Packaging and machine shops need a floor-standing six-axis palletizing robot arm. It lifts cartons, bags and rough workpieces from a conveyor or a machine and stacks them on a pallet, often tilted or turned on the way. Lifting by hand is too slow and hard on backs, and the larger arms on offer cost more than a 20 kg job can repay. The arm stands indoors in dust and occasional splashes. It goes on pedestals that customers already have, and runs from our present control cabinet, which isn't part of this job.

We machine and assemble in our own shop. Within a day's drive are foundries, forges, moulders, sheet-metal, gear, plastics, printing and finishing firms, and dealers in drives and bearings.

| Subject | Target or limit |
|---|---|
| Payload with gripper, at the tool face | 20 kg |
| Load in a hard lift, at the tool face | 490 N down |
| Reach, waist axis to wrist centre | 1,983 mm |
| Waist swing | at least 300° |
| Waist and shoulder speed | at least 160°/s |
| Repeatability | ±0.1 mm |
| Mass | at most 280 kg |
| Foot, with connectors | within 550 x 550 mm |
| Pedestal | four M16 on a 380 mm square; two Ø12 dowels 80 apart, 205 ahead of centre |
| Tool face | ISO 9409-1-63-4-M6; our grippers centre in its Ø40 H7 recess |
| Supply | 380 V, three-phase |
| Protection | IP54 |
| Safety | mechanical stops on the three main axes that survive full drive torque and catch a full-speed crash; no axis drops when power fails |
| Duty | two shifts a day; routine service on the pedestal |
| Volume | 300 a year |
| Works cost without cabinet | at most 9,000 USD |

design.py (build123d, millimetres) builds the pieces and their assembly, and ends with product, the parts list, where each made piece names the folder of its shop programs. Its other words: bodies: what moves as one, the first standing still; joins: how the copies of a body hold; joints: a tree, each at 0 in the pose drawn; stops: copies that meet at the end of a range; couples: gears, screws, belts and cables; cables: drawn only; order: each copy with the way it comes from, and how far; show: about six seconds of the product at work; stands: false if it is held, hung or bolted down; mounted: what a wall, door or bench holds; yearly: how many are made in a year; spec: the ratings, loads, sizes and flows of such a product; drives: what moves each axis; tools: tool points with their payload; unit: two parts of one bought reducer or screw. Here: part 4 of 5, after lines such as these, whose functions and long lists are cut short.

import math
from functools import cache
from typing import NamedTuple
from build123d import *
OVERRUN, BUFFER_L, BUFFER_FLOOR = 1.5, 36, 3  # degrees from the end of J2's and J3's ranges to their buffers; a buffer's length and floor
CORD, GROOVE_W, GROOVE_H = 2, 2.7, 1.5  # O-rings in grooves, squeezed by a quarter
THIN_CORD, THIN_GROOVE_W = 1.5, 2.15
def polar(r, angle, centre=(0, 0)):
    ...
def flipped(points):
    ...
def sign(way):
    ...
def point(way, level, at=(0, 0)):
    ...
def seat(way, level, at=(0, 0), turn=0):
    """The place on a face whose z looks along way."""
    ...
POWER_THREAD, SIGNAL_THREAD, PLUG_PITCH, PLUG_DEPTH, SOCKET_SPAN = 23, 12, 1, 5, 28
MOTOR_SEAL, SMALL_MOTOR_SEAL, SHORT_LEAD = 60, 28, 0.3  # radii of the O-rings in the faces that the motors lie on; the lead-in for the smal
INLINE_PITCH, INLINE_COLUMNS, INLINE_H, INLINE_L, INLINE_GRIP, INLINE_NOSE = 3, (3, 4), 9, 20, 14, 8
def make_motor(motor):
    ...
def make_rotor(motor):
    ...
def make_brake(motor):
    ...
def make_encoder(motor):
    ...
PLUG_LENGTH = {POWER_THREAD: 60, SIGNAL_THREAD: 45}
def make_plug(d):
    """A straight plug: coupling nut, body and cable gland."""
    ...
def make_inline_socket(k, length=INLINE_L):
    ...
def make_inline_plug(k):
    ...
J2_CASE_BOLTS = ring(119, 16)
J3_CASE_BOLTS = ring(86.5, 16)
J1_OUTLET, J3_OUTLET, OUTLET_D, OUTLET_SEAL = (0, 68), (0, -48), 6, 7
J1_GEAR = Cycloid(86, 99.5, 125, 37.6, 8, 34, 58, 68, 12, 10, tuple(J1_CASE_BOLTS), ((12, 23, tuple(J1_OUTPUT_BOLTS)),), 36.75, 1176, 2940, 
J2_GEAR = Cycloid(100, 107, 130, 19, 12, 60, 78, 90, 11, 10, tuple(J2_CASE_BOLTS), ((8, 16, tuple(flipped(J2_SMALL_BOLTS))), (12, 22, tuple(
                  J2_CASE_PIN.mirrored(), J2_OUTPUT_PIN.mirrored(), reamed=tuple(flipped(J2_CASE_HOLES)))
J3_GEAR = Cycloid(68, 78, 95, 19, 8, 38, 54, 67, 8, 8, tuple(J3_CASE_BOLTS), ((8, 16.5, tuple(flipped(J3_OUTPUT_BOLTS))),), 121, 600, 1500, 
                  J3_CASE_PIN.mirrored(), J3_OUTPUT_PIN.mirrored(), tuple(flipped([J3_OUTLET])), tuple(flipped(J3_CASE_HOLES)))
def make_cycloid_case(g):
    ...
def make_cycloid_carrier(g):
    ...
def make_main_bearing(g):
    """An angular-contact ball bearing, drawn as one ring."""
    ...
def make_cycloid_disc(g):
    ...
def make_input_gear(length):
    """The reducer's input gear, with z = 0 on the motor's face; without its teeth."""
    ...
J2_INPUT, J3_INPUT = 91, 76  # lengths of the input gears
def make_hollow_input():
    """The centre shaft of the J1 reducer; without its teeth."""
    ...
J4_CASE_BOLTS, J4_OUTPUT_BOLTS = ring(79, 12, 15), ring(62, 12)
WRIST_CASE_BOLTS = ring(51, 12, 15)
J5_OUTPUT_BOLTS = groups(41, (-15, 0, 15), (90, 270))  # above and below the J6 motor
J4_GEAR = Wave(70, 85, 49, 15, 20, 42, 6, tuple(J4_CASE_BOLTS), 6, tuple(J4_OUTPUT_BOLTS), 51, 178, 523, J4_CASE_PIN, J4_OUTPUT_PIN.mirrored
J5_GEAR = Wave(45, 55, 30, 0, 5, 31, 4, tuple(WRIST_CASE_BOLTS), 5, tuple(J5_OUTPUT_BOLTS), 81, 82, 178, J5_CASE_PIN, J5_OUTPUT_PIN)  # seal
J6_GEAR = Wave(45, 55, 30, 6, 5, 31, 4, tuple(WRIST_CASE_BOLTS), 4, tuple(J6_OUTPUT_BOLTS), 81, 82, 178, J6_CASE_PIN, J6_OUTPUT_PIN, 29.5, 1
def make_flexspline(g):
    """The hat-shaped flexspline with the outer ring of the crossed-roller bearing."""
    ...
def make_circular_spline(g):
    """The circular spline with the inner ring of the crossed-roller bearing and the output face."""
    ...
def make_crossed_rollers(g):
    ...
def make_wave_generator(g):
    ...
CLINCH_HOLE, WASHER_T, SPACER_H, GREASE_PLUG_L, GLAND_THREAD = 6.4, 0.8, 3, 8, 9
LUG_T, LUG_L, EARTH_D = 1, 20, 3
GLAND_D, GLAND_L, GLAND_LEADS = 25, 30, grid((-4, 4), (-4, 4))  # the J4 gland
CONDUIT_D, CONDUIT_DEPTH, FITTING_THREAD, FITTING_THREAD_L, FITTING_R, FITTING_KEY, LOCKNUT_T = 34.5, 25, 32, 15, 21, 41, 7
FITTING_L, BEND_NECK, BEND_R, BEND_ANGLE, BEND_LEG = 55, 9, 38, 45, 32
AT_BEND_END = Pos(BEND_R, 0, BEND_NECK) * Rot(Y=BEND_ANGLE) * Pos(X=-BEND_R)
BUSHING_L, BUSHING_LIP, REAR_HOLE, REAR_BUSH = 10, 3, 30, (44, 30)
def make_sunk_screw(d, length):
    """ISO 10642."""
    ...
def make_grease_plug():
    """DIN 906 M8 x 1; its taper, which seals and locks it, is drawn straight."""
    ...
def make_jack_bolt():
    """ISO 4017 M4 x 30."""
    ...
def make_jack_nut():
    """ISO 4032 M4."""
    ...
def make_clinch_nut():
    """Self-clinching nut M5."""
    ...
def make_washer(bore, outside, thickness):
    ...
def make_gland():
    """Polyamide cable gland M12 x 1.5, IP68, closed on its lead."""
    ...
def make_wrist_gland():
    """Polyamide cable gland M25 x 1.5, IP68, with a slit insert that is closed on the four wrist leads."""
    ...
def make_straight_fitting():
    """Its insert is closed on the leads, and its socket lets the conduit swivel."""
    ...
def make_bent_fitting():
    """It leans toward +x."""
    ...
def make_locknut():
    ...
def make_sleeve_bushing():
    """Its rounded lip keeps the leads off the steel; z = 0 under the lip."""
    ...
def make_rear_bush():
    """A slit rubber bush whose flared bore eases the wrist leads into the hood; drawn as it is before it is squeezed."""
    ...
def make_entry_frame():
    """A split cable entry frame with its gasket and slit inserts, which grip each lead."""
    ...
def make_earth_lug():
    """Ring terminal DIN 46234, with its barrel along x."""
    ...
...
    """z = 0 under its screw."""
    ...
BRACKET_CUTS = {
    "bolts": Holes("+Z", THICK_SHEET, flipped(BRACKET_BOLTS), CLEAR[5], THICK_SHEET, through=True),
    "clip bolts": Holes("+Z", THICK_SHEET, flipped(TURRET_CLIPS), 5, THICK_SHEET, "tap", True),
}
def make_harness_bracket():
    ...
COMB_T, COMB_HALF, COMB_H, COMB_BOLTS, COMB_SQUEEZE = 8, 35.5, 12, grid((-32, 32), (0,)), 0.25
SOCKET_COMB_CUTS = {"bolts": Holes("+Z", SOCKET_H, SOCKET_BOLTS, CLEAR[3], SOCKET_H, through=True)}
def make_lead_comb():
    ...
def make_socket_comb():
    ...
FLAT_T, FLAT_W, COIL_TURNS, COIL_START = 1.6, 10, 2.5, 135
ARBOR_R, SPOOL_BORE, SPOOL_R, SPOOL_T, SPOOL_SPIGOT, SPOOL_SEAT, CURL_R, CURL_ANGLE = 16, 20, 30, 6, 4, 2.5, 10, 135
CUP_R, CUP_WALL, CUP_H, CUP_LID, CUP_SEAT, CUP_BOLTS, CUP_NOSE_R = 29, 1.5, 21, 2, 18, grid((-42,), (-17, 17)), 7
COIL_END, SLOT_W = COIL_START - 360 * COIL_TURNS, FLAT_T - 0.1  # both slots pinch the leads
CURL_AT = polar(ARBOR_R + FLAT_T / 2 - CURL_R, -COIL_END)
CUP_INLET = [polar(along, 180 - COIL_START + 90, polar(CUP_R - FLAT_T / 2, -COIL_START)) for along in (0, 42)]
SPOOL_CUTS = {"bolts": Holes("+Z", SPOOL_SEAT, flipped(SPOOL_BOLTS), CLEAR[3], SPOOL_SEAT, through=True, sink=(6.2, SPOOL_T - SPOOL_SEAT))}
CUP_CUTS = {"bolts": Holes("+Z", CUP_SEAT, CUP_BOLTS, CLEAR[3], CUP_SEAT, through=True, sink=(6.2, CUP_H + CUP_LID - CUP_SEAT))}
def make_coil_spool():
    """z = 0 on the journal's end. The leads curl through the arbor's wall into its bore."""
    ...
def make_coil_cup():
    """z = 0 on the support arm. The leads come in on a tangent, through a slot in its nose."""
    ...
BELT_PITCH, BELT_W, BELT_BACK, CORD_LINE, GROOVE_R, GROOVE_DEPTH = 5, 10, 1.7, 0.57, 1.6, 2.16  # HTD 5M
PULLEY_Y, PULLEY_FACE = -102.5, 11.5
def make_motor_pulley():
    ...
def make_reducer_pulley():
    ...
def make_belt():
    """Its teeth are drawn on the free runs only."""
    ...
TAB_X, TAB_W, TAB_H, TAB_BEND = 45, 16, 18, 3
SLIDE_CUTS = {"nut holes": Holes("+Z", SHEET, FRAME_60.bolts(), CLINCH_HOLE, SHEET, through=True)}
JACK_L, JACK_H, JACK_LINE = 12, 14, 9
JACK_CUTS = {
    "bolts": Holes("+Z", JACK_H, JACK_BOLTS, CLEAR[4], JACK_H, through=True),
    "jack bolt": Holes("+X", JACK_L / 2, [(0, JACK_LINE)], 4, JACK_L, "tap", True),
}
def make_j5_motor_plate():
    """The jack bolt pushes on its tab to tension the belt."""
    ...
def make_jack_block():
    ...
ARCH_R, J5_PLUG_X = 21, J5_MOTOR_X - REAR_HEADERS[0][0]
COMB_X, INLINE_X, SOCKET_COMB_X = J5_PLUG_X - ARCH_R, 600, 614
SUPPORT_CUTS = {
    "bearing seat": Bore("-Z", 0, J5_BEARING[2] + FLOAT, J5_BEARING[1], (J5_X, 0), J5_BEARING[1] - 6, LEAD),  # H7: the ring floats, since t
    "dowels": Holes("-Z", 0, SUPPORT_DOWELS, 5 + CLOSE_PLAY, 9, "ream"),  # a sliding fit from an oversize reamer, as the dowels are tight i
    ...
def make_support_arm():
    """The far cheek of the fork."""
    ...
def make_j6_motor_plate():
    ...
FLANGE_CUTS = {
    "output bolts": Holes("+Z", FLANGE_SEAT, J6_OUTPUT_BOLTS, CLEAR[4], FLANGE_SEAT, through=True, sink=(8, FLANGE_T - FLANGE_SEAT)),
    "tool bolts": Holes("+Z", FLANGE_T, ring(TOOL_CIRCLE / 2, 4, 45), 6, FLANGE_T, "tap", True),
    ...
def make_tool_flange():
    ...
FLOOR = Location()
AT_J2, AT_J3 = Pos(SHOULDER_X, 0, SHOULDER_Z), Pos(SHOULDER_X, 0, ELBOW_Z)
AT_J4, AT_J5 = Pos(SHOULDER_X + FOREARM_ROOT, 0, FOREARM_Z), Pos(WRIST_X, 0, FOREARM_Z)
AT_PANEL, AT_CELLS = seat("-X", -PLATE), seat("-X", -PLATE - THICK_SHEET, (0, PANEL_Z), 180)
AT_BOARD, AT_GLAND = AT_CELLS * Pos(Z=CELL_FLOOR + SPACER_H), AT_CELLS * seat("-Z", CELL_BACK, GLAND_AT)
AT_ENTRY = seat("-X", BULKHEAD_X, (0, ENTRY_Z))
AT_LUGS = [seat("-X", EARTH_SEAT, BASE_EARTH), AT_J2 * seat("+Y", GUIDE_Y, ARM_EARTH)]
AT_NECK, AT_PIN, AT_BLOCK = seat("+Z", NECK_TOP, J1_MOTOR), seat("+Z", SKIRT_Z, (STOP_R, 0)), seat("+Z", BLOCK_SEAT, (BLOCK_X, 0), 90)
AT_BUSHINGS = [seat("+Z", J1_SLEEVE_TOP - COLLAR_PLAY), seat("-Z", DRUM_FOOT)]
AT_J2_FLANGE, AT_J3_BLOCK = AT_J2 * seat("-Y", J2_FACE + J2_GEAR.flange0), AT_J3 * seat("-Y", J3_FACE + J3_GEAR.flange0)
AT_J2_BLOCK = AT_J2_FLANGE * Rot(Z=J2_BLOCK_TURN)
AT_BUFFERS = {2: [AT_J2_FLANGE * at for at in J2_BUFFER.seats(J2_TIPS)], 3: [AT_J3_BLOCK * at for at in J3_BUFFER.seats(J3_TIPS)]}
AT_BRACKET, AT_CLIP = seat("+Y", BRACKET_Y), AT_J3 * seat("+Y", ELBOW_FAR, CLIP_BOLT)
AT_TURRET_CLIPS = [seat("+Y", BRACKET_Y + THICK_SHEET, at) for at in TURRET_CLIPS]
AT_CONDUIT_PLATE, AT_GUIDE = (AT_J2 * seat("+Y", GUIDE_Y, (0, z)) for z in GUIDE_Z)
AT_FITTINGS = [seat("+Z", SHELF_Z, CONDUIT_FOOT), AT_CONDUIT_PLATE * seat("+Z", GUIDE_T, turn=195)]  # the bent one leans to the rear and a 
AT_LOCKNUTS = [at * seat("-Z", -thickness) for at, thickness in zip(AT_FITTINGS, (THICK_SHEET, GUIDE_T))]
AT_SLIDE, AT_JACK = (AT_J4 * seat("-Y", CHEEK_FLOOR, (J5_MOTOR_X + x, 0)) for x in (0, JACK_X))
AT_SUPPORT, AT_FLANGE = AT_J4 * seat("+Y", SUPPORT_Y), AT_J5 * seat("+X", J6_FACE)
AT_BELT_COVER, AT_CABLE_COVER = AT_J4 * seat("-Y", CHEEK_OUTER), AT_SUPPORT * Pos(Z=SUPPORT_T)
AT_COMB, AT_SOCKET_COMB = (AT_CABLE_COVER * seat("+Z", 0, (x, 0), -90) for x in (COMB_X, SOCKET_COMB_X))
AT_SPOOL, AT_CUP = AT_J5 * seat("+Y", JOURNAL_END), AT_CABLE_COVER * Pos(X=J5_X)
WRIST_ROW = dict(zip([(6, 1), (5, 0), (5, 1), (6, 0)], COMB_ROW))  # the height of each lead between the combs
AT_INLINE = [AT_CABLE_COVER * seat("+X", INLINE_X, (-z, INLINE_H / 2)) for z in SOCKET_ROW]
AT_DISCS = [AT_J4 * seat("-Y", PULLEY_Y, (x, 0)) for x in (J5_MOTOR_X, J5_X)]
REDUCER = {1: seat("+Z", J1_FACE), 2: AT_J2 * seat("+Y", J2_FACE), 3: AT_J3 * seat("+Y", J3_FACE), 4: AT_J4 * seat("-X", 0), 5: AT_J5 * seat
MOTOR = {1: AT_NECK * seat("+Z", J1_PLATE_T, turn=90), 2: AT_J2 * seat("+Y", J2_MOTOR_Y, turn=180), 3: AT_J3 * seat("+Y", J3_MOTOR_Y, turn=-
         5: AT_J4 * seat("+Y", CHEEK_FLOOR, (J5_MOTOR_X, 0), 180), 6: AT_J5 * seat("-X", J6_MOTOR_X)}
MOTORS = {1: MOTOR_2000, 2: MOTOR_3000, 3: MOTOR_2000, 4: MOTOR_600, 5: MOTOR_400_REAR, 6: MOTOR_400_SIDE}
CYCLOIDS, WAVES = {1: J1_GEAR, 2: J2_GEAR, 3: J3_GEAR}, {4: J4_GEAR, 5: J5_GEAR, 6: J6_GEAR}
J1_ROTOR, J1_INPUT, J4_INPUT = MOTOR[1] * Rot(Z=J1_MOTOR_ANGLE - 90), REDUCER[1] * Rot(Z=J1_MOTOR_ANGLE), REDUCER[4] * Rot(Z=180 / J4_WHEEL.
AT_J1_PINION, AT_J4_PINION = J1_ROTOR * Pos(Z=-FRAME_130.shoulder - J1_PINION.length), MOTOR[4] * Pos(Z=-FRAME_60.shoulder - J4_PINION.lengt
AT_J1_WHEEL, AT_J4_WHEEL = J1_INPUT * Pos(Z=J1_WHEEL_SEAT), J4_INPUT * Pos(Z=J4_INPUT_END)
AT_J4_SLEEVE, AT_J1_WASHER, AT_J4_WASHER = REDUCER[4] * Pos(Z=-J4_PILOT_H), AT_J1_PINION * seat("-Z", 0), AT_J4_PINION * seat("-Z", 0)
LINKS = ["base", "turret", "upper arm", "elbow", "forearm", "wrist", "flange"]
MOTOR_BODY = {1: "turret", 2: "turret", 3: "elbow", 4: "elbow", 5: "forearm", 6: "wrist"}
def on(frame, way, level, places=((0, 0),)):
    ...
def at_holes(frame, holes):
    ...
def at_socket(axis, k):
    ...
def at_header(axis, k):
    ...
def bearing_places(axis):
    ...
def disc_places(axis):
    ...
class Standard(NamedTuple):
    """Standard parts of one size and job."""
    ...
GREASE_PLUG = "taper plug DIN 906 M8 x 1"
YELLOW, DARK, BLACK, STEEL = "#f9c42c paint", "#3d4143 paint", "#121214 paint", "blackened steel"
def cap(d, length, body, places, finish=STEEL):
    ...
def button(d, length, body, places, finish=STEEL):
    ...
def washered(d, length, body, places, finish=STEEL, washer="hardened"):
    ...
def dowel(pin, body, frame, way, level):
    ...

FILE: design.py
def diamond_pin(pin, body, frame, way, level):
    """Clocks a reducer, and leaves the centring to its pilot: it is pressed in with its relief along the radius."""
    turn = sign(way) * math.degrees(math.atan2(pin.at[1], pin.at[0]))
    return Standard(f"diamond locating pin, straight, {pin.d} x {pin.length}, shank {pin.depth:g} long", body, [frame * seat(way, level, pin.at, turn) * Pos(Z=-pin.depth)], "steel", (make_diamond_pin, pin.d, pin.length, pin.depth))


def shear_pins(pins, body, frame, level):
    d, length = pins[0][:2]
    return Standard(f"hardened dowel pin ISO 8734 A, {d} x {length}", body, [frame * seat("-Y", level + pin.depth, pin.at) for pin in pins], "steel", (make_dowel, d, length))


def sunk(d, length, body, places):
    return Standard(f"ISO10642 M{d}x{length}", body, places, STEEL, (make_sunk_screw, d, length))


def grease_plugs(body, places):
    return Standard(GREASE_PLUG, body, places, YELLOW, (make_grease_plug,))


def o_ring(bore, body, frame, level, cord=CORD, places=((0, 0),)):
    return Standard(f"ORING {bore:g}x{cord}", body, on(frame, "+Z", level, places), "black rubber", (make_o_ring, bore, cord))


def face_ring(r, body, frame, places=((0, 0),)):
    """In a groove of the face whose metal lies toward the frame's z."""
    return o_ring(2 * r - CORD, body, frame, GROOVE_H - CORD / 2, places=places)


def case_screws(axis, length, body, finish=STEEL):
    g = {**CYCLOIDS, **WAVES}[axis]
    return cap(g.bolt, length, body, on(REDUCER[axis], "-Z", g.flange0 if axis in CYCLOIDS else g.nose, g.bolts), finish)


def motor_screws(axis, length, body):
    f = MOTORS[axis].frame
    return cap(f.bolt, length, body, on(MOTOR[axis], "+Z", f.flange, f.bolts()))


# Cap screws are class 12.9, the others 10.9. Those in or on aluminium are tightened as class 8.8: M4 to 3, M5 to 6, M6 to 10 and M8 to 24 N m.
# All but the earth screws are set with medium thread-locker
STANDARD = {
    "Base screw": cap(12, 40, "base", at_holes(FLOOR, BASE_CUTS["drum bolts"])),
    "Block screw": sunk(10, 30, "base", at_holes(AT_BLOCK, BLOCK_CUTS["bolts"])),
    "Entry screw": cap(5, 25, "base", on(AT_ENTRY, "+Z", ENTRY_T, ENTRY_BOLTS), "zinc steel"),
    "Base earth screw": washered(5, 12, "base", on(AT_LUGS[0], "+Z", LUG_T), "zinc steel", "serrated"),
    "Panel screw": cap(5, 12, "base", on(AT_PANEL, "+Z", THICK_SHEET, flipped(PANEL_BOLTS))),
    "Connector screw": cap(4, 8, "base", on(AT_PANEL, "+Z", THICK_SHEET + CONNECTOR_FLANGE, PANEL_CUTS["connector bolts"].at), "zinc steel"),
    "Battery gland": Standard("GLAND M12", "base", [AT_GLAND], "grey plastic", (make_gland,)),
    "Lid screw": cap(3, 12, "base", on(AT_CELLS, "+Z", RIM_T + THIN_SHEET, LID_BOLTS), "zinc steel"),
    "Box screw": cap(3, 10, "base", on(AT_CELLS, "-Z", -THICK_SHEET, CELL_BOX_BOLTS), "zinc steel"),
    "Board screw": cap(3, 10, "base", on(AT_BOARD, "+Z", BOARD_T, BOARD_BOLTS), "zinc steel"),
    "J1 output screw": cap(12, 50, "base", at_holes(FLOOR, DRUM_CUTS["output bolts"])),
    "J1 outlet plug": grease_plugs("base", on(FLOOR, "+Y", DRUM_R - 0.5, DRUM_CUTS["grease outlet"].at)),
    "J1 case screw": case_screws(1, 40, "turret"),
    "J1 wheel screw": cap(5, 16, "J1 input", at_holes(AT_J1_WHEEL, J1_WHEEL_CUTS["bolts"])),
    "J1 end screw": sunk(6, 45, "J1 rotor", at_holes(AT_J1_WASHER, M6_END["bolt"])),
    "Neck screw": cap(6, 20, "turret", at_holes(AT_NECK, J1_PLATE_CUTS["neck bolts"])),
    "J1 motor screw": motor_screws(1, 25, "turret"),
    "Bracket screw": cap(5, 16, "turret", at_holes(AT_BRACKET, BRACKET_CUTS["bolts"])),
    "Turret clip screw": cap(5, 8, "turret", [at * Pos(Z=TURRET_CLIP.t) for at in AT_TURRET_CLIPS]),
    "J1 grease plug": grease_plugs("turret", on(FLOOR, "+Z", STEP_TOP - 2, J1_GREASE)),
    "J2 grease plug": grease_plugs("turret", at_holes(FLOOR, TURRET_CUTS["J2 grease"])),
    "J2 case screw": cap(10, 35, "turret", on(AT_J2_FLANGE, "+Z", 0, [at for at in J2_CASE_BOLTS if at not in J2_BLOCK_BOLTS]), YELLOW),
    "J2 block screw": cap(10, 40, "turret", at_holes(AT_J2_BLOCK, J2_BLOCK_CUTS["bolts"]), YELLOW),
    "J2 block dowel": shear_pins(J2_BLOCK_PINS, "turret", AT_J2, J2_SEAT),
    "J2 buffer screw": cap(J2_BUFFER.bolt, 12, "turret", [at * Pos(Z=BUFFER_FLOOR) for at in AT_BUFFERS[2]]),
    "J2 motor screw": motor_screws(2, 25, "turret"),
    "J2 end screw": cap(6, 45, "J2 rotor", on(MOTOR[2], "-Z", -J2_INPUT)),
    "J2 small screw": cap(8, 40, "upper arm", at_holes(AT_J2, ARM_CUTS["J2 small bolts"]), YELLOW),
    "J2 large screw": cap(12, 45, "upper arm", at_holes(AT_J2, ARM_CUTS["J2 large bolts"]), YELLOW),
    "Arm grease plug": grease_plugs("upper arm", at_holes(AT_J2, ARM_CUTS["J2 grease"]) + at_holes(AT_J2, ARM_CUTS["J3 grease"])),
    "Guide screw": cap(5, 16, "upper arm", [p for at in (AT_CONDUIT_PLATE, AT_GUIDE) for p in at_holes(at, GUIDE_CUTS["bolts"])]),
    "Jaw screw": cap(4, 20, "upper arm", at_holes(AT_GUIDE, JAW_CUTS["bolts"])),
    "Arm earth screw": washered(5, 12, "upper arm", on(AT_LUGS[1], "+Z", LUG_T), "zinc steel", "serrated"),
    "J3 output screw": cap(8, 35, "upper arm", at_holes(AT_J2, ARM_CUTS["J3 bolts"]), YELLOW),
    "J3 case screw": cap(8, 35, "elbow", on(AT_J3_BLOCK, "+Z", 0, [at for at in J3_CASE_BOLTS if at not in J3_BLOCK_BOLTS]), YELLOW),
    "J3 block screw": cap(8, 40, "elbow", at_holes(AT_J3_BLOCK, J3_BLOCK_CUTS["bolts"]), YELLOW),
    "J3 block dowel": shear_pins(J3_BLOCK_PINS, "elbow", AT_J3, J3_SEAT),
    "J3 buffer screw": cap(J3_BUFFER.bolt, 10, "elbow", [at * Pos(Z=BUFFER_FLOOR) for at in AT_BUFFERS[3]]),
    "J3 motor screw": motor_screws(3, 25, "elbow"),
    "J3 end screw": cap(6, 30, "J3 rotor", on(MOTOR[3], "-Z", -J3_INPUT)),
    "J3 grease plug": grease_plugs("elbow", at_holes(AT_J3, ELBOW_CUTS["J3 grease"])),
    "J4 grease plug": grease_plugs("elbow", at_holes(AT_J3, ELBOW_CUTS["J4 grease"])),
    "J4 outlet plug": grease_plugs("elbow", at_holes(AT_J3, ELBOW_CUTS["J4 outlet"])),
    "Clip screw": cap(5, 12, "elbow", on(AT_CLIP, "+Z", HARNESS_CLIP.t)),
    "J4 case screw": case_screws(4, 35, "elbow", YELLOW),
    "J4 motor screw": motor_screws(4, 16, "elbow"),
    "J4 end screw": sunk(5, 20, "J4 rotor", at_holes(AT_J4_WASHER, M5_END["bolt"])),
    "J4 wheel screw": cap(4, 20, "J4 input", at_holes(AT_J4_WHEEL, J4_WHEEL_CUTS["bolts"])),
    "Rear cover screw": cap(4, 20, "elbow", on(AT_J3, "-X", HOOD_REAR - REAR_COVER_T, HOOD_BOLTS)),
    "Sleeve screw": cap(3, 10, "forearm", at_holes(AT_J4_SLEEVE, J4_SLEEVE_CUTS["bolts"])),
    "J4 output screw": washered(6, 25, "forearm", on(AT_J4, "+X", ROOT_T, J4_OUTPUT_BOLTS), YELLOW),
    "Fork screw": washered(6, 30, "forearm", on(AT_J4, "-X", FLARE_X - FORK_FLANGE, FORK_BOLTS)),
    "J5 case screw": cap(4, 35, "forearm", on(REDUCER[5], "+Z", J5_GEAR.end, WRIST_CASE_BOLTS)),
    "Clinch nut": Standard("CLINCH M5", "forearm", at_holes(AT_SLIDE, SLIDE_CUTS["nut holes"]), "zinc steel", (make_clinch_nut,)),
    "J5 motor screw": motor_screws(5, 14, "forearm"),
    "Slide washer": Standard("ISO7089 M4", "forearm", on(AT_SLIDE, "+Z", SHEET, SLIDE_BOLTS), "zinc steel", (make_washer, 4.3, 9, WASHER_T)),
    "Slide screw": cap(4, 10, "forearm", on(AT_SLIDE, "+Z", SHEET + WASHER_T, SLIDE_BOLTS)),
    "Jack block screw": cap(4, 20, "forearm", at_holes(AT_JACK, JACK_CUTS["bolts"])),
    "Jack bolt": Standard("ISO4017 M4x30", "forearm", on(AT_SLIDE, "+X", TAB_X + 30, [(0, JACK_LINE)]), "zinc steel", (make_jack_bolt,)),
    "Jack nut": Standard("ISO4032 M4", "forearm", at_holes(AT_JACK, JACK_CUTS["jack bolt"]), "zinc steel", (make_jack_nut,)),
    "Motor pulley screw": sunk(5, 16, "J5 rotor", at_holes(AT_DISCS[0], M5_END["bolt"])),
    "Reducer pulley screw": sunk(5, 16, "J5 input", at_holes(AT_DISCS[1], M5_END["bolt"])),
    "Dowel": Standard("ISO2338 5x16", "forearm", on(AT_SUPPORT, "+Z", -8, SUPPORT_DOWELS), "steel", (make_dowel, 5, 16)),
    "Support screw": cap(6, 20, "forearm", at_holes(AT_SUPPORT, SUPPORT_CUTS["bolts"])),
    "Comb screw": cap(3, 30, "forearm", on(AT_COMB, "+Z", 2 * COMB_H, COMB_BOLTS), "zinc steel"),
    "Socket comb screw": cap(3, 20, "forearm", at_holes(AT_SOCKET_COMB, SOCKET_COMB_CUTS["bolts"]), "zinc steel"),
    "Cup screw": cap(3, 25, "forearm", at_holes(AT_CUP, CUP_CUTS["bolts"]), "zinc steel"),
    "Spool screw": cap(3, 10, "wrist", at_holes(AT_SPOOL, SPOOL_CUTS["bolts"]), "zinc steel"),
    "Belt cover screw": button(3, 10, "forearm", on(AT_BELT_COVER, "+Z", COVER_FLANGE, cover_bolts(CHEEK)), "zinc steel"),
    "Cable cover screw": button(3, 10, "forearm", on(AT_CABLE_COVER, "+Z", COVER_FLANGE, cover_bolts(SUPPORT)), "zinc steel"),
    "J5 output screw": washered(5, 110, "wrist", on(AT_J5, "+Y", J5_SCREW_SEAT, J5_OUTPUT_BOLTS)),
    "J6 case screw": case_screws(6, 45, "wrist", YELLOW),
    "J6 motor screw": motor_screws(6, 14, "wrist"),
    "J6 end screw": button(5, 12, "J6 rotor", on(REDUCER[6], "-Z", 6)),
    "Flange screw": cap(4, 16, "flange", at_holes(AT_FLANGE, FLANGE_CUTS["output bolts"])),
    "Neck O-ring": face_ring(NECK_SEAL, "turret", AT_NECK),
    "J3 outlet O-ring": face_ring(OUTLET_SEAL, "upper arm", REDUCER[3], J3_GEAR.outlets),
    "J1 outlet O-ring": face_ring(OUTLET_SEAL, "base", REDUCER[1], J1_GEAR.outlets),
    "Fork O-ring": face_ring(FORK_SEAL, "forearm", AT_J4 * seat("+X", FLARE_X)),
    "J4 case O-ring": face_ring(J4_GEAR.case_seal, "elbow", REDUCER[4] * seat("-Z", J4_GEAR.end)),
    "J4 sleeve O-ring": o_ring(2 * SLEEVE_GROOVE[0][0], "forearm", AT_J4_SLEEVE, (SLEEVE_GROOVE[0][1] + SLEEVE_GROOVE[2][1]) / 2, THIN_CORD),
    "J6 case O-ring": face_ring(J6_GEAR.case_seal, "wrist", REDUCER[6] * seat("-Z", J6_GEAR.end)),
    "J6 motor O-ring": face_ring(SMALL_MOTOR_SEAL, "wrist", MOTOR[6] * seat("-Z", 0)),
    "J6 output O-ring": face_ring(J6_GEAR.output_seal, "flange", REDUCER[6]),
    "Drum dowel": dowel(DRUM_PIN, "base", FLOOR, "-Z", HUB_TOP),
    "Fork dowel": dowel(FORK_PIN, "forearm", AT_J4, "-X", FLARE_X),
}
for k, g, case, output in ((1, J1_GEAR, "turret", "base"), (2, J2_GEAR, "turret", "upper arm"), (3, J3_GEAR, "elbow", "upper arm")):
    STANDARD[f"J{k} case O-ring"] = o_ring(2 * (g.case - GROOVE_H), case, REDUCER[k], g.flange1 + 3 + GROOVE_W / 2)
    STANDARD[f"J{k} output O-ring"] = face_ring(g.seal, output, REDUCER[k])
    STANDARD[f"J{k} motor O-ring"] = face_ring(MOTOR_SEAL, case, MOTOR[k] * seat("-Z", 0))
    STANDARD[f"J{k} case dowel"] = diamond_pin(g.case_pin, case, REDUCER[k], "+Z", g.flange1)
    STANDARD[f"J{k} output dowel"] = diamond_pin(g.output_pin, output, REDUCER[k], "-Z", 0)
for k, g in WAVES.items():
    STANDARD[f"J{k} case dowel"] = diamond_pin(g.case_pin, LINKS[k - 1], REDUCER[k], *(("-Z", g.nose) if g is J5_GEAR else ("+Z", g.end)))
    STANDARD[f"J{k} output dowel"] = diamond_pin(g.output_pin, LINKS[k], REDUCER[k], "+Z", 0)


def standard(name):
    make, *sizes = STANDARD[name].shape
    return make(*sizes)


def places(name):
    return STANDARD[name].places


# ---------------------------------------------------------------- harness
# A station is a body, a place on it, the heading and the direction of the bundle's rows. A lead has a diameter and a place in the bundle.
X, Y, Z = Vector(1, 0, 0), Vector(0, 1, 0), Vector(0, 0, 1)
LEADS = {(1, 0): (10, -16.5, 5.5), (2, 0): (10, -16.5, -5.5), (1, 1): (6, -10.5, 11.5), (2, 1): (6, -10.5, -11.5), (3, 0): (10, -6.5, 0), (3, 1): (6, 4, 7.5), (4, 0): (7, -2.5, 7.5), (4, 1): (6, 8, 3),
         (5, 0): (7, -2.5, -7.5), (6, 1): (6, 4, -7.5), (6, 0): (7, 2, 0), (5, 1): (6, 8, -3), "arm earth": (EARTH_D, -7.5, -6.5)}
WRIST_LEADS = [(5, 0), (6, 0), (6, 1), (5, 1)]  # the four that go on through J4, as they lie in its gland
BUNDLE_MIDDLE = -5  # of all thirteen, along the rows
# In the entry frame the power leads lie on the -y side and the signal leads on the +y side, in two rows.
ENTRY_LEADS = {lead: (y, z) for y, *pair in ((-46, (1, 0), (2, 0)), (-33, (4, 0), (3, 0)), (-21, (6, 0), (5, 0)), (-12, None, "arm earth"), (21, (1, 1), (2, 1)), (33, (3, 1), (6, 1)), (46, (4, 1), (5, 1)))
               for lead, z in zip(pair, (6.5, -6.5)) if lead}
# From there each lead turns outward in a layer of its own, and comes back to its connector in an upright U. These service loops let the wired plate come 140 off its seat.
LAYER_X, LAYER_SLOPE, SERVICE_Y, SERVICE_Z, SERVICE_R = -186, 0.82, 102.5, 55, (30, 40)
CLIP_LEADS = {(1, 0): (-5, 0), (2, 0): (5, 0), (1, 1): (0, -6.7), (2, 1): (0, 6.7)}  # in the turret's clips
# Over J2 the other nine run in a corrugated polyamide conduit, 900 long, whose own stiffness holds it up. From buffer to buffer it bends at R90 or more, and stays clear of motors, plugs and base.
# J1's 170 degrees twist the leads over 500 or more, between the entry frame and the bracket: 340 degrees a metre, for leads that are made for 360.
J2_LOOP = [("turret", (81, 128, 562), (-0.23, 0.46, 0.86)), ("turret", (21, 233, 657), (-0.5, 0.7, 0.5)), ("turret", (-53, 310, 771), (-0.3, 0.1, 0.9)),
           ("upper arm", (-247, 232, 480), (0.4, -0.85, 0.3)), ("upper arm", (-158, 106, 456), (0.6, -0.65, -0.45)), ("upper arm", (-98, 48, 408), (0.65, -0.6, -0.45))]
J3_LOOP = [("upper arm", (-85, 91, 593), (-0.2, 1, -0.2)), ("elbow", (-124, 135, -116), (0.5, -1, 0.8))]  # 550 long; 440 is taut at either buffer
RISE = [("turret", (22, 13, 276), (1, 0.3, 0.6)), ("turret", (66, 71, 331), (0.4, 0.7, 1))]  # from the J1 sleeve to the conduit
STARTS = {  # between the J1 sleeve and the turret's clips
    (1, 0): ("turret", (30, 29, 311), (0.3, 1, 0.7)),
    (2, 0): ("turret", (40, 22, 313), (0.3, 1, 0.6)),
    (1, 1): ("turret", (28, 36, 325), (0.4, 1, 0.9)),
    (2, 1): ("turret", (39, 19, 302), (0.1, 1, 0.6)),
}
ENDS = {  # between the last grip and each plug
    (1, 0): [("turret", (16, 128, 461), (-0.2, 1, -0.2)), ("turret", (18, 248, 446), (-0.7, 1, -0.3))],
    (1, 1): [("turret", (24, 118, 469), (-0.3, 1, 0.1)), ("turret", (-2, 191, 467), (-0.4, 1, -0.2))],
    (2, 0): [("turret", (26, 142, 451), (0, 1, -0.8))],
    (2, 1): [("turret", (51, 123, 447), (0.4, 1, -0.2))],
    (3, 0): [("elbow", (-123, 83, 80), (-0.1, 0.1, 1)), ("elbow", (-15, 119, 180), (0.7, 0.3, -1))],
    (3, 1): [("elbow", (-105, 98, 85), (0.4, 0.3, 1))],
    (4, 0): [("elbow", (-104, 135, 85), (0.3, 1, 0.7))],
    (4, 1): [("elbow", (-115, 139, 79), (0.2, 1, 0.7))],
    "wrist": [("elbow", (-80, 30, 115), (0.4, -0.7, 0.6), Y + X)],
    "arm earth": [("upper arm", (20, -106, 351), (1, 0, -0.5))],
    "base earth": [("base", (-184, -37, 56), -Z), ("base", (-186, -48, 45), -Y), ("base", (-190, -105, 45), -Y), ("base", (-194, -105, 67), Y), ("base", (-197, -76, 67), Y), ("base", (-216, -76, 71), -Y)],
    "battery": [("base", (-170, 11, 44), Y), ("base", (-183, 24, 48), Z / 2 - X), ("base", (-200, 50, 68), Y + Z / 2)],
}

def station(body, place, heading, rows=None):
    frame = {"upper arm": AT_J2, "elbow": AT_J3, "forearm": AT_J4, "wrist": AT_J5}.get(body, FLOOR)
    heading = Vector(heading).normalized()
    return body, frame.position + Vector(place), heading, rows and (rows - heading * rows.dot(heading)).normalized()


def beside(stations, u, v):
    """The way of the lead that lies at (u, v) in a bundle; where no rows are given, the bundle runs on without twist."""
    way, before, across = [], None, None
    for body, at, heading, rows in stations:
        across = rows or across - (before + heading) * (across.dot(heading) / (1 + before.dot(heading)))
        way.append((body, at + across * u + heading.cross(across) * v, heading, None))
        before = heading
    return way


def ogee(a, b):
    """The station halfway along the S between two that have one heading."""
    chord = (b[1] - a[1]).normalized()
    return a[0], (a[1] + b[1]) / 2, chord * 2 * chord.dot(a[2]) - a[2], None


def lead_end(body, at):
    """Against the z of a place."""
    return body, at.position, -at.z_axis.direction, None


def placed(body, at):
    """Along the z of a place."""
    return body, at.position, at.z_axis.direction, None


def service_loop(lead):
    """From the back of a connector to the hub's side of the bulkhead."""
    y, z = ENTRY_LEADS[lead]
    s, r, inserts, frame = math.copysign(1, y), SERVICE_R[z < 0], CONNECTOR_BACK - THICK_SHEET - PLATE, BULKHEAD_X - ENTRY_T
    x = LAYER_X - LAYER_SLOPE * (ENTRY_LEADS[4, 1][0] - abs(y))
    way = [((inserts, s * (SERVICE_Y - x + inserts), SERVICE_Z + r), X), ((x, s * SERVICE_Y, SERVICE_Z + r), s * Y), ((x, s * (SERVICE_Y + r), SERVICE_Z), -Z), ((x, s * SERVICE_Y, SERVICE_Z - r), -s * Y),
           ((x, y + s * (frame - x), SERVICE_Z - r), -s * Y), ((frame, y, ENTRY_Z + z), X), ((BULKHEAD_X + BULKHEAD_T, y, ENTRY_Z + z), X)]
    return [station("base", *at) for at in way]


def flat_lead(k):
    """From its socket through the cup's nose, round the coil, through the arbor and down the journal to J6's motor."""
    y, quarters, outer, inner = SUPPORT_Y + SUPPORT_T + (1.5 - k) * FLAT_W + 0.5, round(4 * COIL_TURNS), CUP_R - FLAT_T / 2, ARBOR_R + FLAT_T / 2
    flat_way = lambda body, at, angle: station(body, (at[0] + J5_X * (body == "forearm"), y, at[1]), point("+Y", 0, polar(1, angle - 90)))
    radii = [outer, *(outer - FLAT_T - (outer - inner - 2 * FLAT_T) * (n - 1) / (quarters - 2) for n in range(1, quarters)), inner]
    coil = [flat_way("forearm" if n < quarters / 2 else "wrist", polar(r, COIL_START - 90 * n), COIL_START - 90 * n) for n, r in enumerate(radii)]
    curl = flat_way("wrist", polar(CURL_R, COIL_END - CURL_ANGLE, flipped([CURL_AT])[0]), COIL_END - CURL_ANGLE)
    return [placed("forearm", AT_INLINE[k] * Pos(Z=INLINE_L)), flat_way("forearm", flipped(CUP_INLET)[1], COIL_START), *coil, curl,
            station("wrist", (2 - 5 * k, JOURNAL_END + 2, 4 - 2 * k), -Y), placed("wrist", at_header(6, k) * Pos(Z=-INLINE_GRIP))]


def harness():
    """Through the bulkhead, up the J1 sleeve, in the conduit to the upper arm, inside it, in a loop to the elbow, and through the J4 gland and sleeve to the wrist.
    The loops pass on the far side of the J2 and J3 motors, and are long enough from buffer to buffer."""
    (low, high), inside, crown, (clip_x, clip_y) = GUIDE_Z, -135, SUPPORT_Y + SUPPORT_T + COMB_H, HARNESS_CLIP.centre
    waist = [station("base", (-50, -BUNDLE_MIDDLE, ENTRY_Z + 1), X, Y), station("base", (0, -BUNDLE_MIDDLE, DRUM_FOOT - BUSHING_LIP), Z), station("turret", (0, -BUNDLE_MIDDLE, J1_SLEEVE_TOP + BUSHING_LIP), Z)]
    mouths = [placed("turret", AT_FITTINGS[0] * Pos(Z=FITTING_L)), lead_end("upper arm", AT_FITTINGS[1] * AT_BEND_END * Pos(Z=BEND_LEG))]
    loop = [mouths[0], *(station(*at) for at in J2_LOOP), mouths[1]]
    seats = [placed("turret", AT_FITTINGS[0] * Pos(Z=FITTING_L - CONDUIT_DEPTH)), lead_end("upper arm", AT_FITTINGS[1] * AT_BEND_END * Pos(Z=BEND_LEG - CONDUIT_DEPTH))]
    shoulder = [*(station(*at) for at in RISE), placed("turret", AT_FITTINGS[0] * Pos(Z=-FITTING_THREAD_L)), *loop,
                *(lead_end("upper arm", AT_FITTINGS[1] * at) for at in (AT_BEND_END, Pos(Z=BEND_NECK), Pos(Z=-FITTING_THREAD_L)))]
    arm = [station("upper arm", (0, inside, low + 47), Z), station("upper arm", (0, inside, (low + high) / 2), Z, Y - X), station("upper arm", (0, inside, high - 45), Z, Y / 5 - X), station("upper arm", (0, -90, high), Y),
           station("upper arm", (0, GUIDE_Y + GUIDE_T + 2, high), Y), *(station(*at) for at in J3_LOOP), *(station("elbow", (CLIP_BOLT[0] + clip_x, ELBOW_FAR + clip_y, z), Z) for z in (-8, 8))]
    hood = [*(station(*at) for at in ENDS["wrist"]), station("elbow", (HOOD_REAR - REAR_COVER_T - REAR_BUSH[1] / 2, *J4_AXIS), X, Y), station("elbow", (GLAND_X - GLAND_L, *J4_AXIS), X), station("elbow", (J4_SLEEVE_END, *J4_AXIS), X),
            station("forearm", (FLARE_X + FORK_WALL, 0, 0), X)]
    cables = [(CONDUIT_D, [seats[0], *loop, seats[1]])]

    def lug_end(body, at):
        return lead_end(body, at * seat("+X", LUG_L, (0, 2.6)))

    def contact(k, u, v):
        """On the back of a connector."""
        return station("base", (CONNECTOR_BACK - THICK_SHEET - PLATE, CONNECTORS[k][0] + u, v - CONNECTORS[k][1]), -X)

    for lead, (d, u, v) in LEADS.items():
        start, ends = service_loop(lead), [station(*at) for at in ENDS.get(lead, ())]
        trunk = beside(waist + ([] if lead in CLIP_LEADS else shoulder if lead == "arm earth" else shoulder + arm), u, v)
        way = [*start, ogee(start[-1], trunk[0]), *trunk]
        if lead in CLIP_LEADS:
            (across, out), (x, y) = CLIP_LEADS[lead], TURRET_CLIP.centre
            way += [station(*STARTS[lead]), *(station("turret", (at * Pos(x + across, s * TURRET_CLIP.width / 2, y + out)).position, Z) for at, s in zip(AT_TURRET_CLIPS, (1, -1)))]
        if lead == "arm earth":
            way += [*ends, *(placed("upper arm", AT_CONDUIT_PLATE * Pos(*EARTH_WAY, z)) for z in (-8, GUIDE_T)), station("upper arm", (30, GUIDE_Y + 20, ARM_EARTH[1] + 16), -Z), lug_end("upper arm", AT_LUGS[1])]
        elif lead in WRIST_LEADS:
            (axis, k), z, rise = lead, WRIST_ROW[lead], COMB_X - ARCH_R
            way += beside(hood, *GLAND_LEADS[WRIST_LEADS.index(lead)])
            way += [station("forearm", at, heading) for at, heading in (((rise - 24, 10, z), X), ((rise, 34, z), Y), ((rise, crown - ARCH_R, z), Y), ((COMB_X, crown, z), X))]
            way.append(placed("forearm", (at_header(5, k) if axis == 5 else AT_INLINE[k]) * Pos(Z=-INLINE_GRIP)))
        else:
            axis, k = lead
            way += [*ends, lead_end(MOTOR_BODY[axis], at_socket(axis, k) * Pos(Z=PLUG_LENGTH[MOTORS[axis].sockets()[k][0]]))]
        cables.append((d, way))
    cables += [(FLAT_T, flat_lead(k)) for k in (0, 1)]
    in_box = lambda at, z, heading: station("base", (AT_BOARD * Pos(*at, z)).position, heading)
    backup = [in_box(BOARD_SOCKET, BOARD_T, -X), in_box(BOARD_SOCKET, 12, -X), in_box((0, -7), 21, -Z), in_box(GLAND_AT, 12, X), in_box(GLAND_AT, -34, X)]
    cables.append((EARTH_D, [*backup, *(station(*at) for at in ENDS["battery"]), contact(1, -15, -11)]))
    cables.append((EARTH_D, [placed("base", AT_LUGS[0] * seat("+X", LUG_L, (0, 2.6))), *(station(*at) for at in ENDS["base earth"]), contact(0, -8, -13)]))
    return [{"d": d, "finish": "black plastic" if d == CONDUIT_D else "black rubber", "through": [[body, list(at), list(heading)] for body, at, heading, _ in way]} for d, way in cables]


def ribbons():
    """A pull ribbon is stuck into each holder, passes under the cell and lies folded over it, so that the cell is lifted out without a finger beside it. Only its free end is drawn"""
    way = [(polar(RIBBON_R, angle, (0, CELL_AXIS)), polar(1, angle + 90)) for angle in (15, 90)] + [((-RIBBON_R, CELL_AXIS + RIBBON_R), (-1, 0))]
    return [{"d": 0.5, "finish": "red fabric", "through": [["base", list((AT_BOARD * Pos(x + s * u, 0, z)).position), list((AT_BOARD * Pos(s * du, 0, dz)).position - AT_BOARD.position)] for (u, z), (du, dz) in way]}
            for (x, _), s in zip(BOARD_CELLS, (1, -1))]


if __name__ == "__main__":
    assembly = Compound(children=[
        FLOOR * make_base(),  # Base-1
        FLOOR * make_waist_drum(),  # Waist drum-1
        REDUCER[1] * Pos(Z=-COLLAR_PLAY) * make_j1_sleeve(),  # J1 sleeve-1
        AT_BLOCK * make_stop_block(),  # Stop block-1
        *[place * make_sleeve_bushing() for place in AT_BUSHINGS],  # Sleeve bushing
        AT_ENTRY * make_entry_frame(),  # Cable entry frame-1
        *[place * make_earth_lug() for place in AT_LUGS],  # Earth lug
        AT_PANEL * make_connector_plate(),  # Connector plate-1
        AT_PANEL * seat("+Z", THICK_SHEET, CONNECTORS[0]) * make_connector(9),  # Power connector-1
        AT_PANEL * seat("+Z", THICK_SHEET, CONNECTORS[1]) * make_connector(14),  # Signal connector-1
        AT_CELLS * make_battery_box(),  # Battery box-1
        *[place * make_washer(3.2, 6, SPACER_H) for place in on(AT_CELLS, "+Z", CELL_FLOOR, BOARD_BOLTS)],  # Board spacer
        AT_BOARD * make_battery_board(),  # Battery board-1
        AT_CELLS * Pos(Z=RIM_T - GASKET_SEAT) * make_lid_gasket(),  # Lid gasket-1
        AT_CELLS * Pos(Z=RIM_T) * make_battery_lid(),  # Battery lid-1
        FLOOR * make_turret(),  # Turret-1
        AT_PIN * make_stop_pin(),  # Stop pin-1
        AT_J2_BLOCK * make_j2_stop_block(),  # J2 stop block-1
        *[place * make_j2_buffer() for place in AT_BUFFERS[2]],  # J2 buffer
        AT_BRACKET * make_harness_bracket(),  # Harness bracket-1
        *[place * make_p_clip(TURRET_CLIP) for place in AT_TURRET_CLIPS],  # Turret clip
        AT_FITTINGS[0] * make_straight_fitting(),  # Turret fitting-1
        AT_FITTINGS[1] * make_bent_fitting(),  # Arm fitting-1
        *[place * make_locknut() for place in AT_LOCKNUTS],  # Fitting nut
        seat("-Z", J1_SEAL_Z + J1_SEAL[2]) * make_shaft_seal(*J1_SEAL),  # J1 shaft seal-1
        Pos(Z=J1_BEARING_Z) * make_bearing_ring(*J1_BEARING, True),  # J1 bearing outer ring-1
        Pos(Z=J1_BEARING_Z) * make_bearing_ring(*J1_BEARING, False),  # J1 bearing inner ring-1
        J1_INPUT * make_hollow_input(),  # J1 input gear-1
        AT_J1_WHEEL * make_j1_wheel(),  # J1 wheel-1
        AT_J1_PINION * make_j1_pinion(),  # J1 pinion-1
        AT_J1_WASHER * make_j1_end_washer(),  # J1 end washer-1
        AT_NECK * make_j1_motor_plate(),  # J1 motor plate-1
        MOTOR[2] * make_input_gear(J2_INPUT),  # J2 input gear-1
        AT_J2 * make_upper_arm(),  # Upper arm-1
        AT_CONDUIT_PLATE * make_conduit_plate(),  # Conduit plate-1
        AT_GUIDE * make_harness_guide(),  # Harness guide-1
        AT_GUIDE * make_guide_jaw(),  # Guide jaw-1
        MOTOR[3] * make_input_gear(J3_INPUT),  # J3 input gear-1
        AT_J3 * make_elbow(),  # Elbow housing-1
        AT_J3_BLOCK * make_j3_stop_block(),  # J3 stop block-1
        *[place * make_j3_buffer() for place in AT_BUFFERS[3]],  # J3 buffer
        AT_CLIP * make_p_clip(HARNESS_CLIP),  # Elbow clip-1
        AT_J3 * seat("-X", HOOD_REAR) * make_rear_cover(),  # Rear cover-1
        AT_J3 * seat("-X", HOOD_REAR - REAR_COVER_T, J4_AXIS) * make_rear_bush(),  # Rear bush-1
        AT_J3 * seat("-X", GLAND_X, J4_AXIS) * make_wrist_gland(),  # J4 gland-1
        AT_J3 * seat("+X", J4_SEAL_X, J4_AXIS) * make_shaft_seal(*J4_SEAL),  # J4 shaft seal-1
        AT_J3 * seat("-X", J4_ROOM_X, J4_AXIS) * make_bearing_ring(*J4_BEARING, True),  # J4 bearing outer ring-1
        AT_J3 * seat("-X", J4_ROOM_X, J4_AXIS) * make_bearing_ring(*J4_BEARING, False),  # J4 bearing inner ring-1
        AT_J4_PINION * make_j4_pinion(),  # J4 pinion-1
        AT_J4_WASHER * make_j4_end_washer(),  # J4 end washer-1
        AT_J4_WHEEL * make_j4_wheel(),  # J4 wheel-1
        AT_J4_SLEEVE * make_j4_sleeve(),  # J4 sleeve-1
        AT_J4 * make_forearm(),  # Forearm-1
        AT_J4 * make_wrist_fork(),  # Wrist fork-1
        AT_SLIDE * make_j5_motor_plate(),  # J5 motor plate-1
        AT_JACK * make_jack_block(),  # Jack block-1
        MOTOR[5] * Pos(Z=PULLEY_Y - CHEEK_FLOOR) * make_motor_pulley(),  # Motor pulley-1
        AT_J5 * seat("+Y", PULLEY_Y) * make_reducer_pulley(),  # Reducer pulley-1
        *[place * make_pulley_disc() for place in AT_DISCS],  # Pulley disc
        AT_DISCS[0] * Pos(Z=-(PULLEY_FACE + BELT_W) / 2) * make_belt(),  # Belt-1
        AT_SUPPORT * make_support_arm(),  # Support arm-1
        AT_J5 * seat("+Y", SUPPORT_Y) * make_bearing_ring(*J5_BEARING, True),  # J5 bearing outer ring-1
        AT_J5 * seat("+Y", SUPPORT_Y) * make_bearing_ring(*J5_BEARING, False),  # J5 bearing inner ring-1
        AT_BELT_COVER * make_belt_cover(),  # Belt cover-1
        AT_CABLE_COVER * make_cable_cover(),  # Cable cover-1
        AT_COMB * make_lead_comb(),  # Lead comb-1
        AT_COMB * seat("-Z", 2 * COMB_H) * make_lead_comb(),  # Lead comb-2
        AT_SOCKET_COMB * make_socket_comb(),  # Socket comb-1
        AT_CUP * make_coil_cup(),  # Coil cup-1
        AT_SPOOL * make_coil_spool(),  # Coil spool-1
        AT_J5 * make_wrist_body(),  # Wrist body-1
        MOTOR[6] * Pos(Z=-ADAPTER_T) * make_j6_motor_plate(),  # J6 motor plate-1
        AT_FLANGE * make_tool_flange(),  # Tool flange-1
        MOTOR[1] * make_motor(MOTORS[1]),  # J1 stator-1
        J1_ROTOR * make_rotor(MOTORS[1]),  # J1 rotor-1
        MOTOR[1] * make_brake(MOTORS[1]),  # J1 brake-1
        MOTOR[1] * make_encoder(MOTORS[1]),  # J1 encoder-1
        at_socket(1, 0) * make_plug(POWER_THREAD),  # J1 power plug-1
        at_socket(1, 1) * make_plug(SIGNAL_THREAD),  # J1 encoder plug-1
        REDUCER[1] * make_cycloid_case(J1_GEAR),  # J1 reducer case-1
        REDUCER[1] * make_cycloid_carrier(J1_GEAR),  # J1 reducer carrier-1
        *[place * make_main_bearing(J1_GEAR) for place in bearing_places(1)],  # J1 main bearing
        *[place * make_cycloid_disc(J1_GEAR) for place in disc_places(1)],  # J1 cycloid disc
        MOTOR[2] * make_motor(MOTORS[2]),  # J2 stator-1
        MOTOR[2] * make_rotor(MOTORS[2]),  # J2 rotor-1
        MOTOR[2] * make_brake(MOTORS[2]),  # J2 brake-1
        MOTOR[2] * make_encoder(MOTORS[2]),  # J2 encoder-1
        at_socket(2, 0) * make_plug(POWER_THREAD),  # J2 power plug-1
        at_socket(2, 1) * make_plug(SIGNAL_THREAD),  # J2 encoder plug-1
        REDUCER[2] * make_cycloid_case(J2_GEAR),  # J2 reducer case-1
        REDUCER[2] * make_cycloid_carrier(J2_GEAR),  # J2 reducer carrier-1
        *[place * make_main_bearing(J2_GEAR) for place in bearing_places(2)],  # J2 main bearing
        *[place * make_cycloid_disc(J2_GEAR) for place in disc_places(2)],  # J2 cycloid disc
        MOTOR[3] * make_motor(MOTORS[3]),  # J3 stator-1
        MOTOR[3] * make_rotor(MOTORS[3]),  # J3 rotor-1
        MOTOR[3] * make_brake(MOTORS[3]),  # J3 brake-1
        MOTOR[3] * make_encoder(MOTORS[3]),  # J3 encoder-1
        at_socket(3, 0) * make_plug(POWER_THREAD),  # J3 power plug-1
        at_socket(3, 1) * make_plug(SIGNAL_THREAD),  # J3 encoder plug-1
        REDUCER[3] * make_cycloid_case(J3_GEAR),  # J3 reducer case-1
        REDUCER[3] * make_cycloid_carrier(J3_GEAR),  # J3 reducer carrier-1
        *[place * make_main_bearing(J3_GEAR) for place in bearing_places(3)],  # J3 main bearing
        *[place * make_cycloid_disc(J3_GEAR) for place in disc_places(3)],  # J3 cycloid disc
        MOTOR[4] * make_motor(MOTORS[4]),  # J4 stator-1
        MOTOR[4] * make_rotor(MOTORS[4]),  # J4 rotor-1
        MOTOR[4] * make_brake(MOTORS[4]),  # J4 brake-1
        MOTOR[4] * make_encoder(MOTORS[4]),  # J4 encoder-1
        at_socket(4, 0) * make_plug(SIGNAL_THREAD),  # J4 power plug-1
        at_socket(4, 1) * make_plug(SIGNAL_THREAD),  # J4 encoder plug-1
        REDUCER[4] * make_flexspline(J4_GEAR),  # J4 flexspline-1
        REDUCER[4] * make_circular_spline(J4_GEAR),  # J4 circular spline-1
        REDUCER[4] * make_crossed_rollers(J4_GEAR),  # J4 crossed rollers-1
        J4_INPUT * make_wave_generator(J4_GEAR),  # J4 wave generator-1
        MOTOR[5] * make_motor(MOTORS[5]),  # J5 stator-1
        MOTOR[5] * make_rotor(MOTORS[5]),  # J5 rotor-1
        MOTOR[5] * make_brake(MOTORS[5]),  # J5 brake-1
        MOTOR[5] * make_encoder(MOTORS[5]),  # J5 encoder-1
        at_header(5, 0) * make_inline_plug(0),  # J5 power plug-1
        at_header(5, 1) * make_inline_plug(1),  # J5 encoder plug-1
        REDUCER[5] * make_flexspline(J5_GEAR),  # J5 flexspline-1
        REDUCER[5] * make_circular_spline(J5_GEAR),  # J5 circular spline-1
        REDUCER[5] * make_crossed_rollers(J5_GEAR),  # J5 crossed rollers-1
        REDUCER[5] * make_wave_generator(J5_GEAR),  # J5 wave generator-1
        MOTOR[6] * make_motor(MOTORS[6]),  # J6 stator-1
        MOTOR[6] * make_rotor(MOTORS[6]),  # J6 rotor-1
        MOTOR[6] * make_brake(MOTORS[6]),  # J6 brake-1
        MOTOR[6] * make_encoder(MOTORS[6]),  # J6 encoder-1
        AT_INLINE[0] * make_inline_plug(0),  # J6 power plug-1
        AT_INLINE[1] * make_inline_plug(1),  # J6 encoder plug-1
        at_header(6, 0) * make_inline_plug(0),  # J6 power plug-2
        at_header(6, 1) * make_inline_plug(1),  # J6 encoder plug-2
        AT_INLINE[0] * make_inline_socket(0),  # J6 power socket-1
        AT_INLINE[1] * make_inline_socket(1),  # J6 encoder socket-1
        REDUCER[6] * make_flexspline(J6_GEAR),  # J6 flexspline-1
        REDUCER[6] * make_circular_spline(J6_GEAR),  # J6 circular spline-1
        REDUCER[6] * make_crossed_rollers(J6_GEAR),  # J6 crossed rollers-1
        REDUCER[6] * make_wave_generator(J6_GEAR),  # J6 wave generator-1
        *[place * standard("Base screw") for place in places("Base screw")],  # Base screw
        *[place * standard("Block screw") for place in places("Block screw")],  # Block screw
        *[place * standard("Entry screw") for place in places("Entry screw")],  # Entry screw
        *[place * standard("Base earth screw") for place in places("Base earth screw")],  # Base earth screw
        *[place * standard("Panel screw") for place in places("Panel screw")],  # Panel screw
        *[place * standard("Connector screw") for place in places("Connector screw")],  # Connector screw
        *[place * standard("Battery gland") for place in places("Battery gland")],  # Battery gland
        *[place * standard("Lid screw") for place in places("Lid screw")],  # Lid screw
        *[place * standard("Box screw") for place in places("Box screw")],  # Box screw
        *[place * standard("Board screw") for place in places("Board screw")],  # Board screw
        *[place * standard("J1 output screw") for place in places("J1 output screw")],  # J1 output screw
        *[place * standard("J1 outlet plug") for place in places("J1 outlet plug")],  # J1 outlet plug
        *[place * standard("J1 case screw") for place in places("J1 case screw")],  # J1 case screw
        *[place * standard("J1 wheel screw") for place in places("J1 wheel screw")],  # J1 wheel screw
        *[place * standard("J1 end screw") for place in places("J1 end screw")],  # J1 end screw
        *[place * standard("Neck screw") for place in places("Neck screw")],  # Neck screw
        *[place * standard("J1 motor screw") for place in places("J1 motor screw")],  # J1 motor screw
        *[place * standard("Bracket screw") for place in places("Bracket screw")],  # Bracket screw
        *[place * standard("Turret clip screw") for place in places("Turret clip screw")],  # Turret clip screw
        *[place * standard("J1 grease plug") for place in places("J1 grease plug")],  # J1 grease plug
        *[place * standard("J2 grease plug") for place in places("J2 grease plug")],  # J2 grease plug
        *[place * standard("J2 case screw") for place in places("J2 case screw")],  # J2 case screw
        *[place * standard("J2 block screw") for place in places("J2 block screw")],  # J2 block screw
        *[place * standard("J2 block dowel") for place in places("J2 block dowel")],  # J2 block dowel
        *[place * standard("J2 buffer screw") for place in places("J2 buffer screw")],  # J2 buffer screw
        *[place * standard("J2 motor screw") for place in places("J2 motor screw")],  # J2 motor screw
        *[place * standard("J2 end screw") for place in places("J2 end screw")],  # J2 end screw
        *[place * standard("J2 small screw") for place in places("J2 small screw")],  # J2 small screw
        *[place * standard("J2 large screw") for place in places("J2 large screw")],  # J2 large screw
        *[place * standard("Arm grease plug") for place in places("Arm grease plug")],  # Arm grease plug
        *[place * standard("Guide screw") for place in places("Guide screw")],  # Guide screw
        *[place * standard("Jaw screw") for place in places("Jaw screw")],  # Jaw screw
        *[place * standard("Arm earth screw") for place in places("Arm earth screw")],  # Arm earth screw
        *[place * standard("J3 output screw") for place in places("J3 output screw")],  # J3 output screw
        *[place * standard("J3 case screw") for place in places("J3 case screw")],  # J3 case screw
        *[place * standard("J3 block screw") for place in places("J3 block screw")],  # J3 block screw

        *[place * standard("J3 block dowel") for place in places("J3 block dowel")],  # J3 block dowel
        *[place * standard("J3 buffer screw") for place in places("J3 buffer screw")],  # J3 buffer screw
        *[place * standard("J3 motor screw") for place in places("J3 motor screw")],  # J3 motor screw
        *[place * standard("J3 end screw") for place in places("J3 end screw")],  # J3 end screw
        *[place * standard("J3 grease plug") for place in places("J3 grease plug")],  # J3 grease plug
        *[place * standard("J4 grease plug") for place in places("J4 grease plug")],  # J4 grease plug
        *[place * standard("J4 outlet plug") for place in places("J4 outlet plug")],  # J4 outlet plug
        *[place * standard("Clip screw") for place in places("Clip screw")],  # Clip screw
        *[place * standard("J4 case screw") for place in places("J4 case screw")],  # J4 case screw
        *[place * standard("J4 motor screw") for place in places("J4 motor screw")],  # J4 motor screw
        *[place * standard("J4 end screw") for place in places("J4 end screw")],  # J4 end screw
        *[place * standard("J4 wheel screw") for place in places("J4 wheel screw")],  # J4 wheel screw
        *[place * standard("Rear cover screw") for place in places("Rear cover screw")],  # Rear cover screw
        *[place * standard("Sleeve screw") for place in places("Sleeve screw")],  # Sleeve screw
        *[place * standard("J4 output screw") for place in places("J4 output screw")],  # J4 output screw
        *[place * standard("Fork screw") for place in places("Fork screw")],  # Fork screw
        *[place * standard("J5 case screw") for place in places("J5 case screw")],  # J5 case screw
        *[place * standard("Clinch nut") for place in places("Clinch nut")],  # Clinch nut
        *[place * standard("J5 motor screw") for place in places("J5 motor screw")],  # J5 motor screw
        *[place * standard("Slide washer") for place in places("Slide washer")],  # Slide washer
        *[place * standard("Slide screw") for place in places("Slide screw")],  # Slide screw
        *[place * standard("Jack block screw") for place in places("Jack block screw")],  # Jack block screw
        *[place * standard("Jack bolt") for place in places("Jack bolt")],  # Jack bolt
        *[place * standard("Jack nut") for place in places("Jack nut")],  # Jack nut
        *[place * standard("Motor pulley screw") for place in places("Motor pulley screw")],  # Motor pulley screw
        *[place * standard("Reducer pulley screw") for place in places("Reducer pulley screw")],  # Reducer pulley screw
        *[place * standard("Dowel") for place in places("Dowel")],  # Dowel
        *[place * standard("Support screw") for place in places("Support screw")],  # Support screw
        *[place * standard("Comb screw") for place in places("Comb screw")],  # Comb screw
        *[place * standard("Socket comb screw") for place in places("Socket comb screw")],  # Socket comb screw
        *[place * standard("Cup screw") for place in places("Cup screw")],  # Cup screw
        *[place * standard("Spool screw") for place in places("Spool screw")],  # Spool screw
        *[place * standard("Belt cover screw") for place in places("Belt cover screw")],  # Belt cover screw
        *[place * standard("Cable cover screw") for place in places("Cable cover screw")],  # Cable cover screw
        *[place * standard("J5 output screw") for place in places("J5 output screw")],  # J5 output screw
        *[place * standard("J6 case screw") for place in places("J6 case screw")],  # J6 case screw
        *[place * standard("J6 motor screw") for place in places("J6 motor screw")],  # J6 motor screw
        *[place * standard("J6 end screw") for place in places("J6 end screw")],  # J6 end screw
        *[place * standard("Flange screw") for place in places("Flange screw")],  # Flange screw
        *[place * standard("Neck O-ring") for place in places("Neck O-ring")],  # Neck O-ring
        *[place * standard("J3 outlet O-ring") for place in places("J3 outlet O-ring")],  # J3 outlet O-ring
        *[place * standard("J4 case O-ring") for place in places("J4 case O-ring")],  # J4 case O-ring
        *[place * standard("J4 sleeve O-ring") for place in places("J4 sleeve O-ring")],  # J4 sleeve O-ring
        *[place * standard("J6 case O-ring") for place in places("J6 case O-ring")],  # J6 case O-ring
        *[place * standard("J6 motor O-ring") for place in places("J6 motor O-ring")],  # J6 motor O-ring
        *[place * standard("J6 output O-ring") for place in places("J6 output O-ring")],  # J6 output O-ring
        *[place * standard("J1 case O-ring") for place in places("J1 case O-ring")],  # J1 case O-ring
        *[place * standard("J1 output O-ring") for place in places("J1 output O-ring")],  # J1 output O-ring
        *[place * standard("J1 motor O-ring") for place in places("J1 motor O-ring")],  # J1 motor O-ring
        *[place * standard("J2 case O-ring") for place in places("J2 case O-ring")],  # J2 case O-ring
        *[place * standard("J2 output O-ring") for place in places("J2 output O-ring")],  # J2 output O-ring
        *[place * standard("J2 motor O-ring") for place in places("J2 motor O-ring")],  # J2 motor O-ring
        *[place * standard("J3 case O-ring") for place in places("J3 case O-ring")],  # J3 case O-ring
        *[place * standard("J3 output O-ring") for place in places("J3 output O-ring")],  # J3 output O-ring
        *[place * standard("J3 motor O-ring") for place in places("J3 motor O-ring")],  # J3 motor O-ring
        *[place * standard("J1 outlet O-ring") for place in places("J1 outlet O-ring")],  # J1 outlet O-ring
        *[place * standard("Fork O-ring") for place in places("Fork O-ring")],  # Fork O-ring
        *[place * standard("Drum dowel") for place in places("Drum dowel")],  # Drum dowel
        *[place * standard("Fork dowel") for place in places("Fork dowel")],  # Fork dowel
        *[place * standard("J1 case dowel") for place in places("J1 case dowel")],  # J1 case dowel
        *[place * standard("J1 output dowel") for place in places("J1 output dowel")],  # J1 output dowel
        *[place * standard("J2 case dowel") for place in places("J2 case dowel")],  # J2 case dowel
        *[place * standard("J2 output dowel") for place in places("J2 output dowel")],  # J2 output dowel
        *[place * standard("J3 case dowel") for place in places("J3 case dowel")],  # J3 case dowel
        *[place * standard("J3 output dowel") for place in places("J3 output dowel")],  # J3 output dowel
        *[place * standard("J4 case dowel") for place in places("J4 case dowel")],  # J4 case dowel
        *[place * standard("J4 output dowel") for place in places("J4 output dowel")],  # J4 output dowel
        *[place * standard("J5 case dowel") for place in places("J5 case dowel")],  # J5 case dowel
        *[place * standard("J5 output dowel") for place in places("J5 output dowel")],  # J5 output dowel
        *[place * standard("J6 case dowel") for place in places("J6 case dowel")],  # J6 case dowel
        *[place * standard("J6 output dowel") for place in places("J6 output dowel")],  # J6 output dowel
    ])

# ---------------------------------------------------------------- product
IRON, CAST_ALLOY, ALLOY = "ductile iron", "aluminium A356", "aluminium 6061-T6"  # the foundry treats the A356 links to T6; their screw joints would hold as cast too
GEAR_STEEL, C45, S355, DC01, POM, SOFT_ALLOY = "case-hardening steel 16MnCr5", "steel C45", "structural steel S355", "steel DC01", "acetal (POM)", "aluminium 6063-T6"
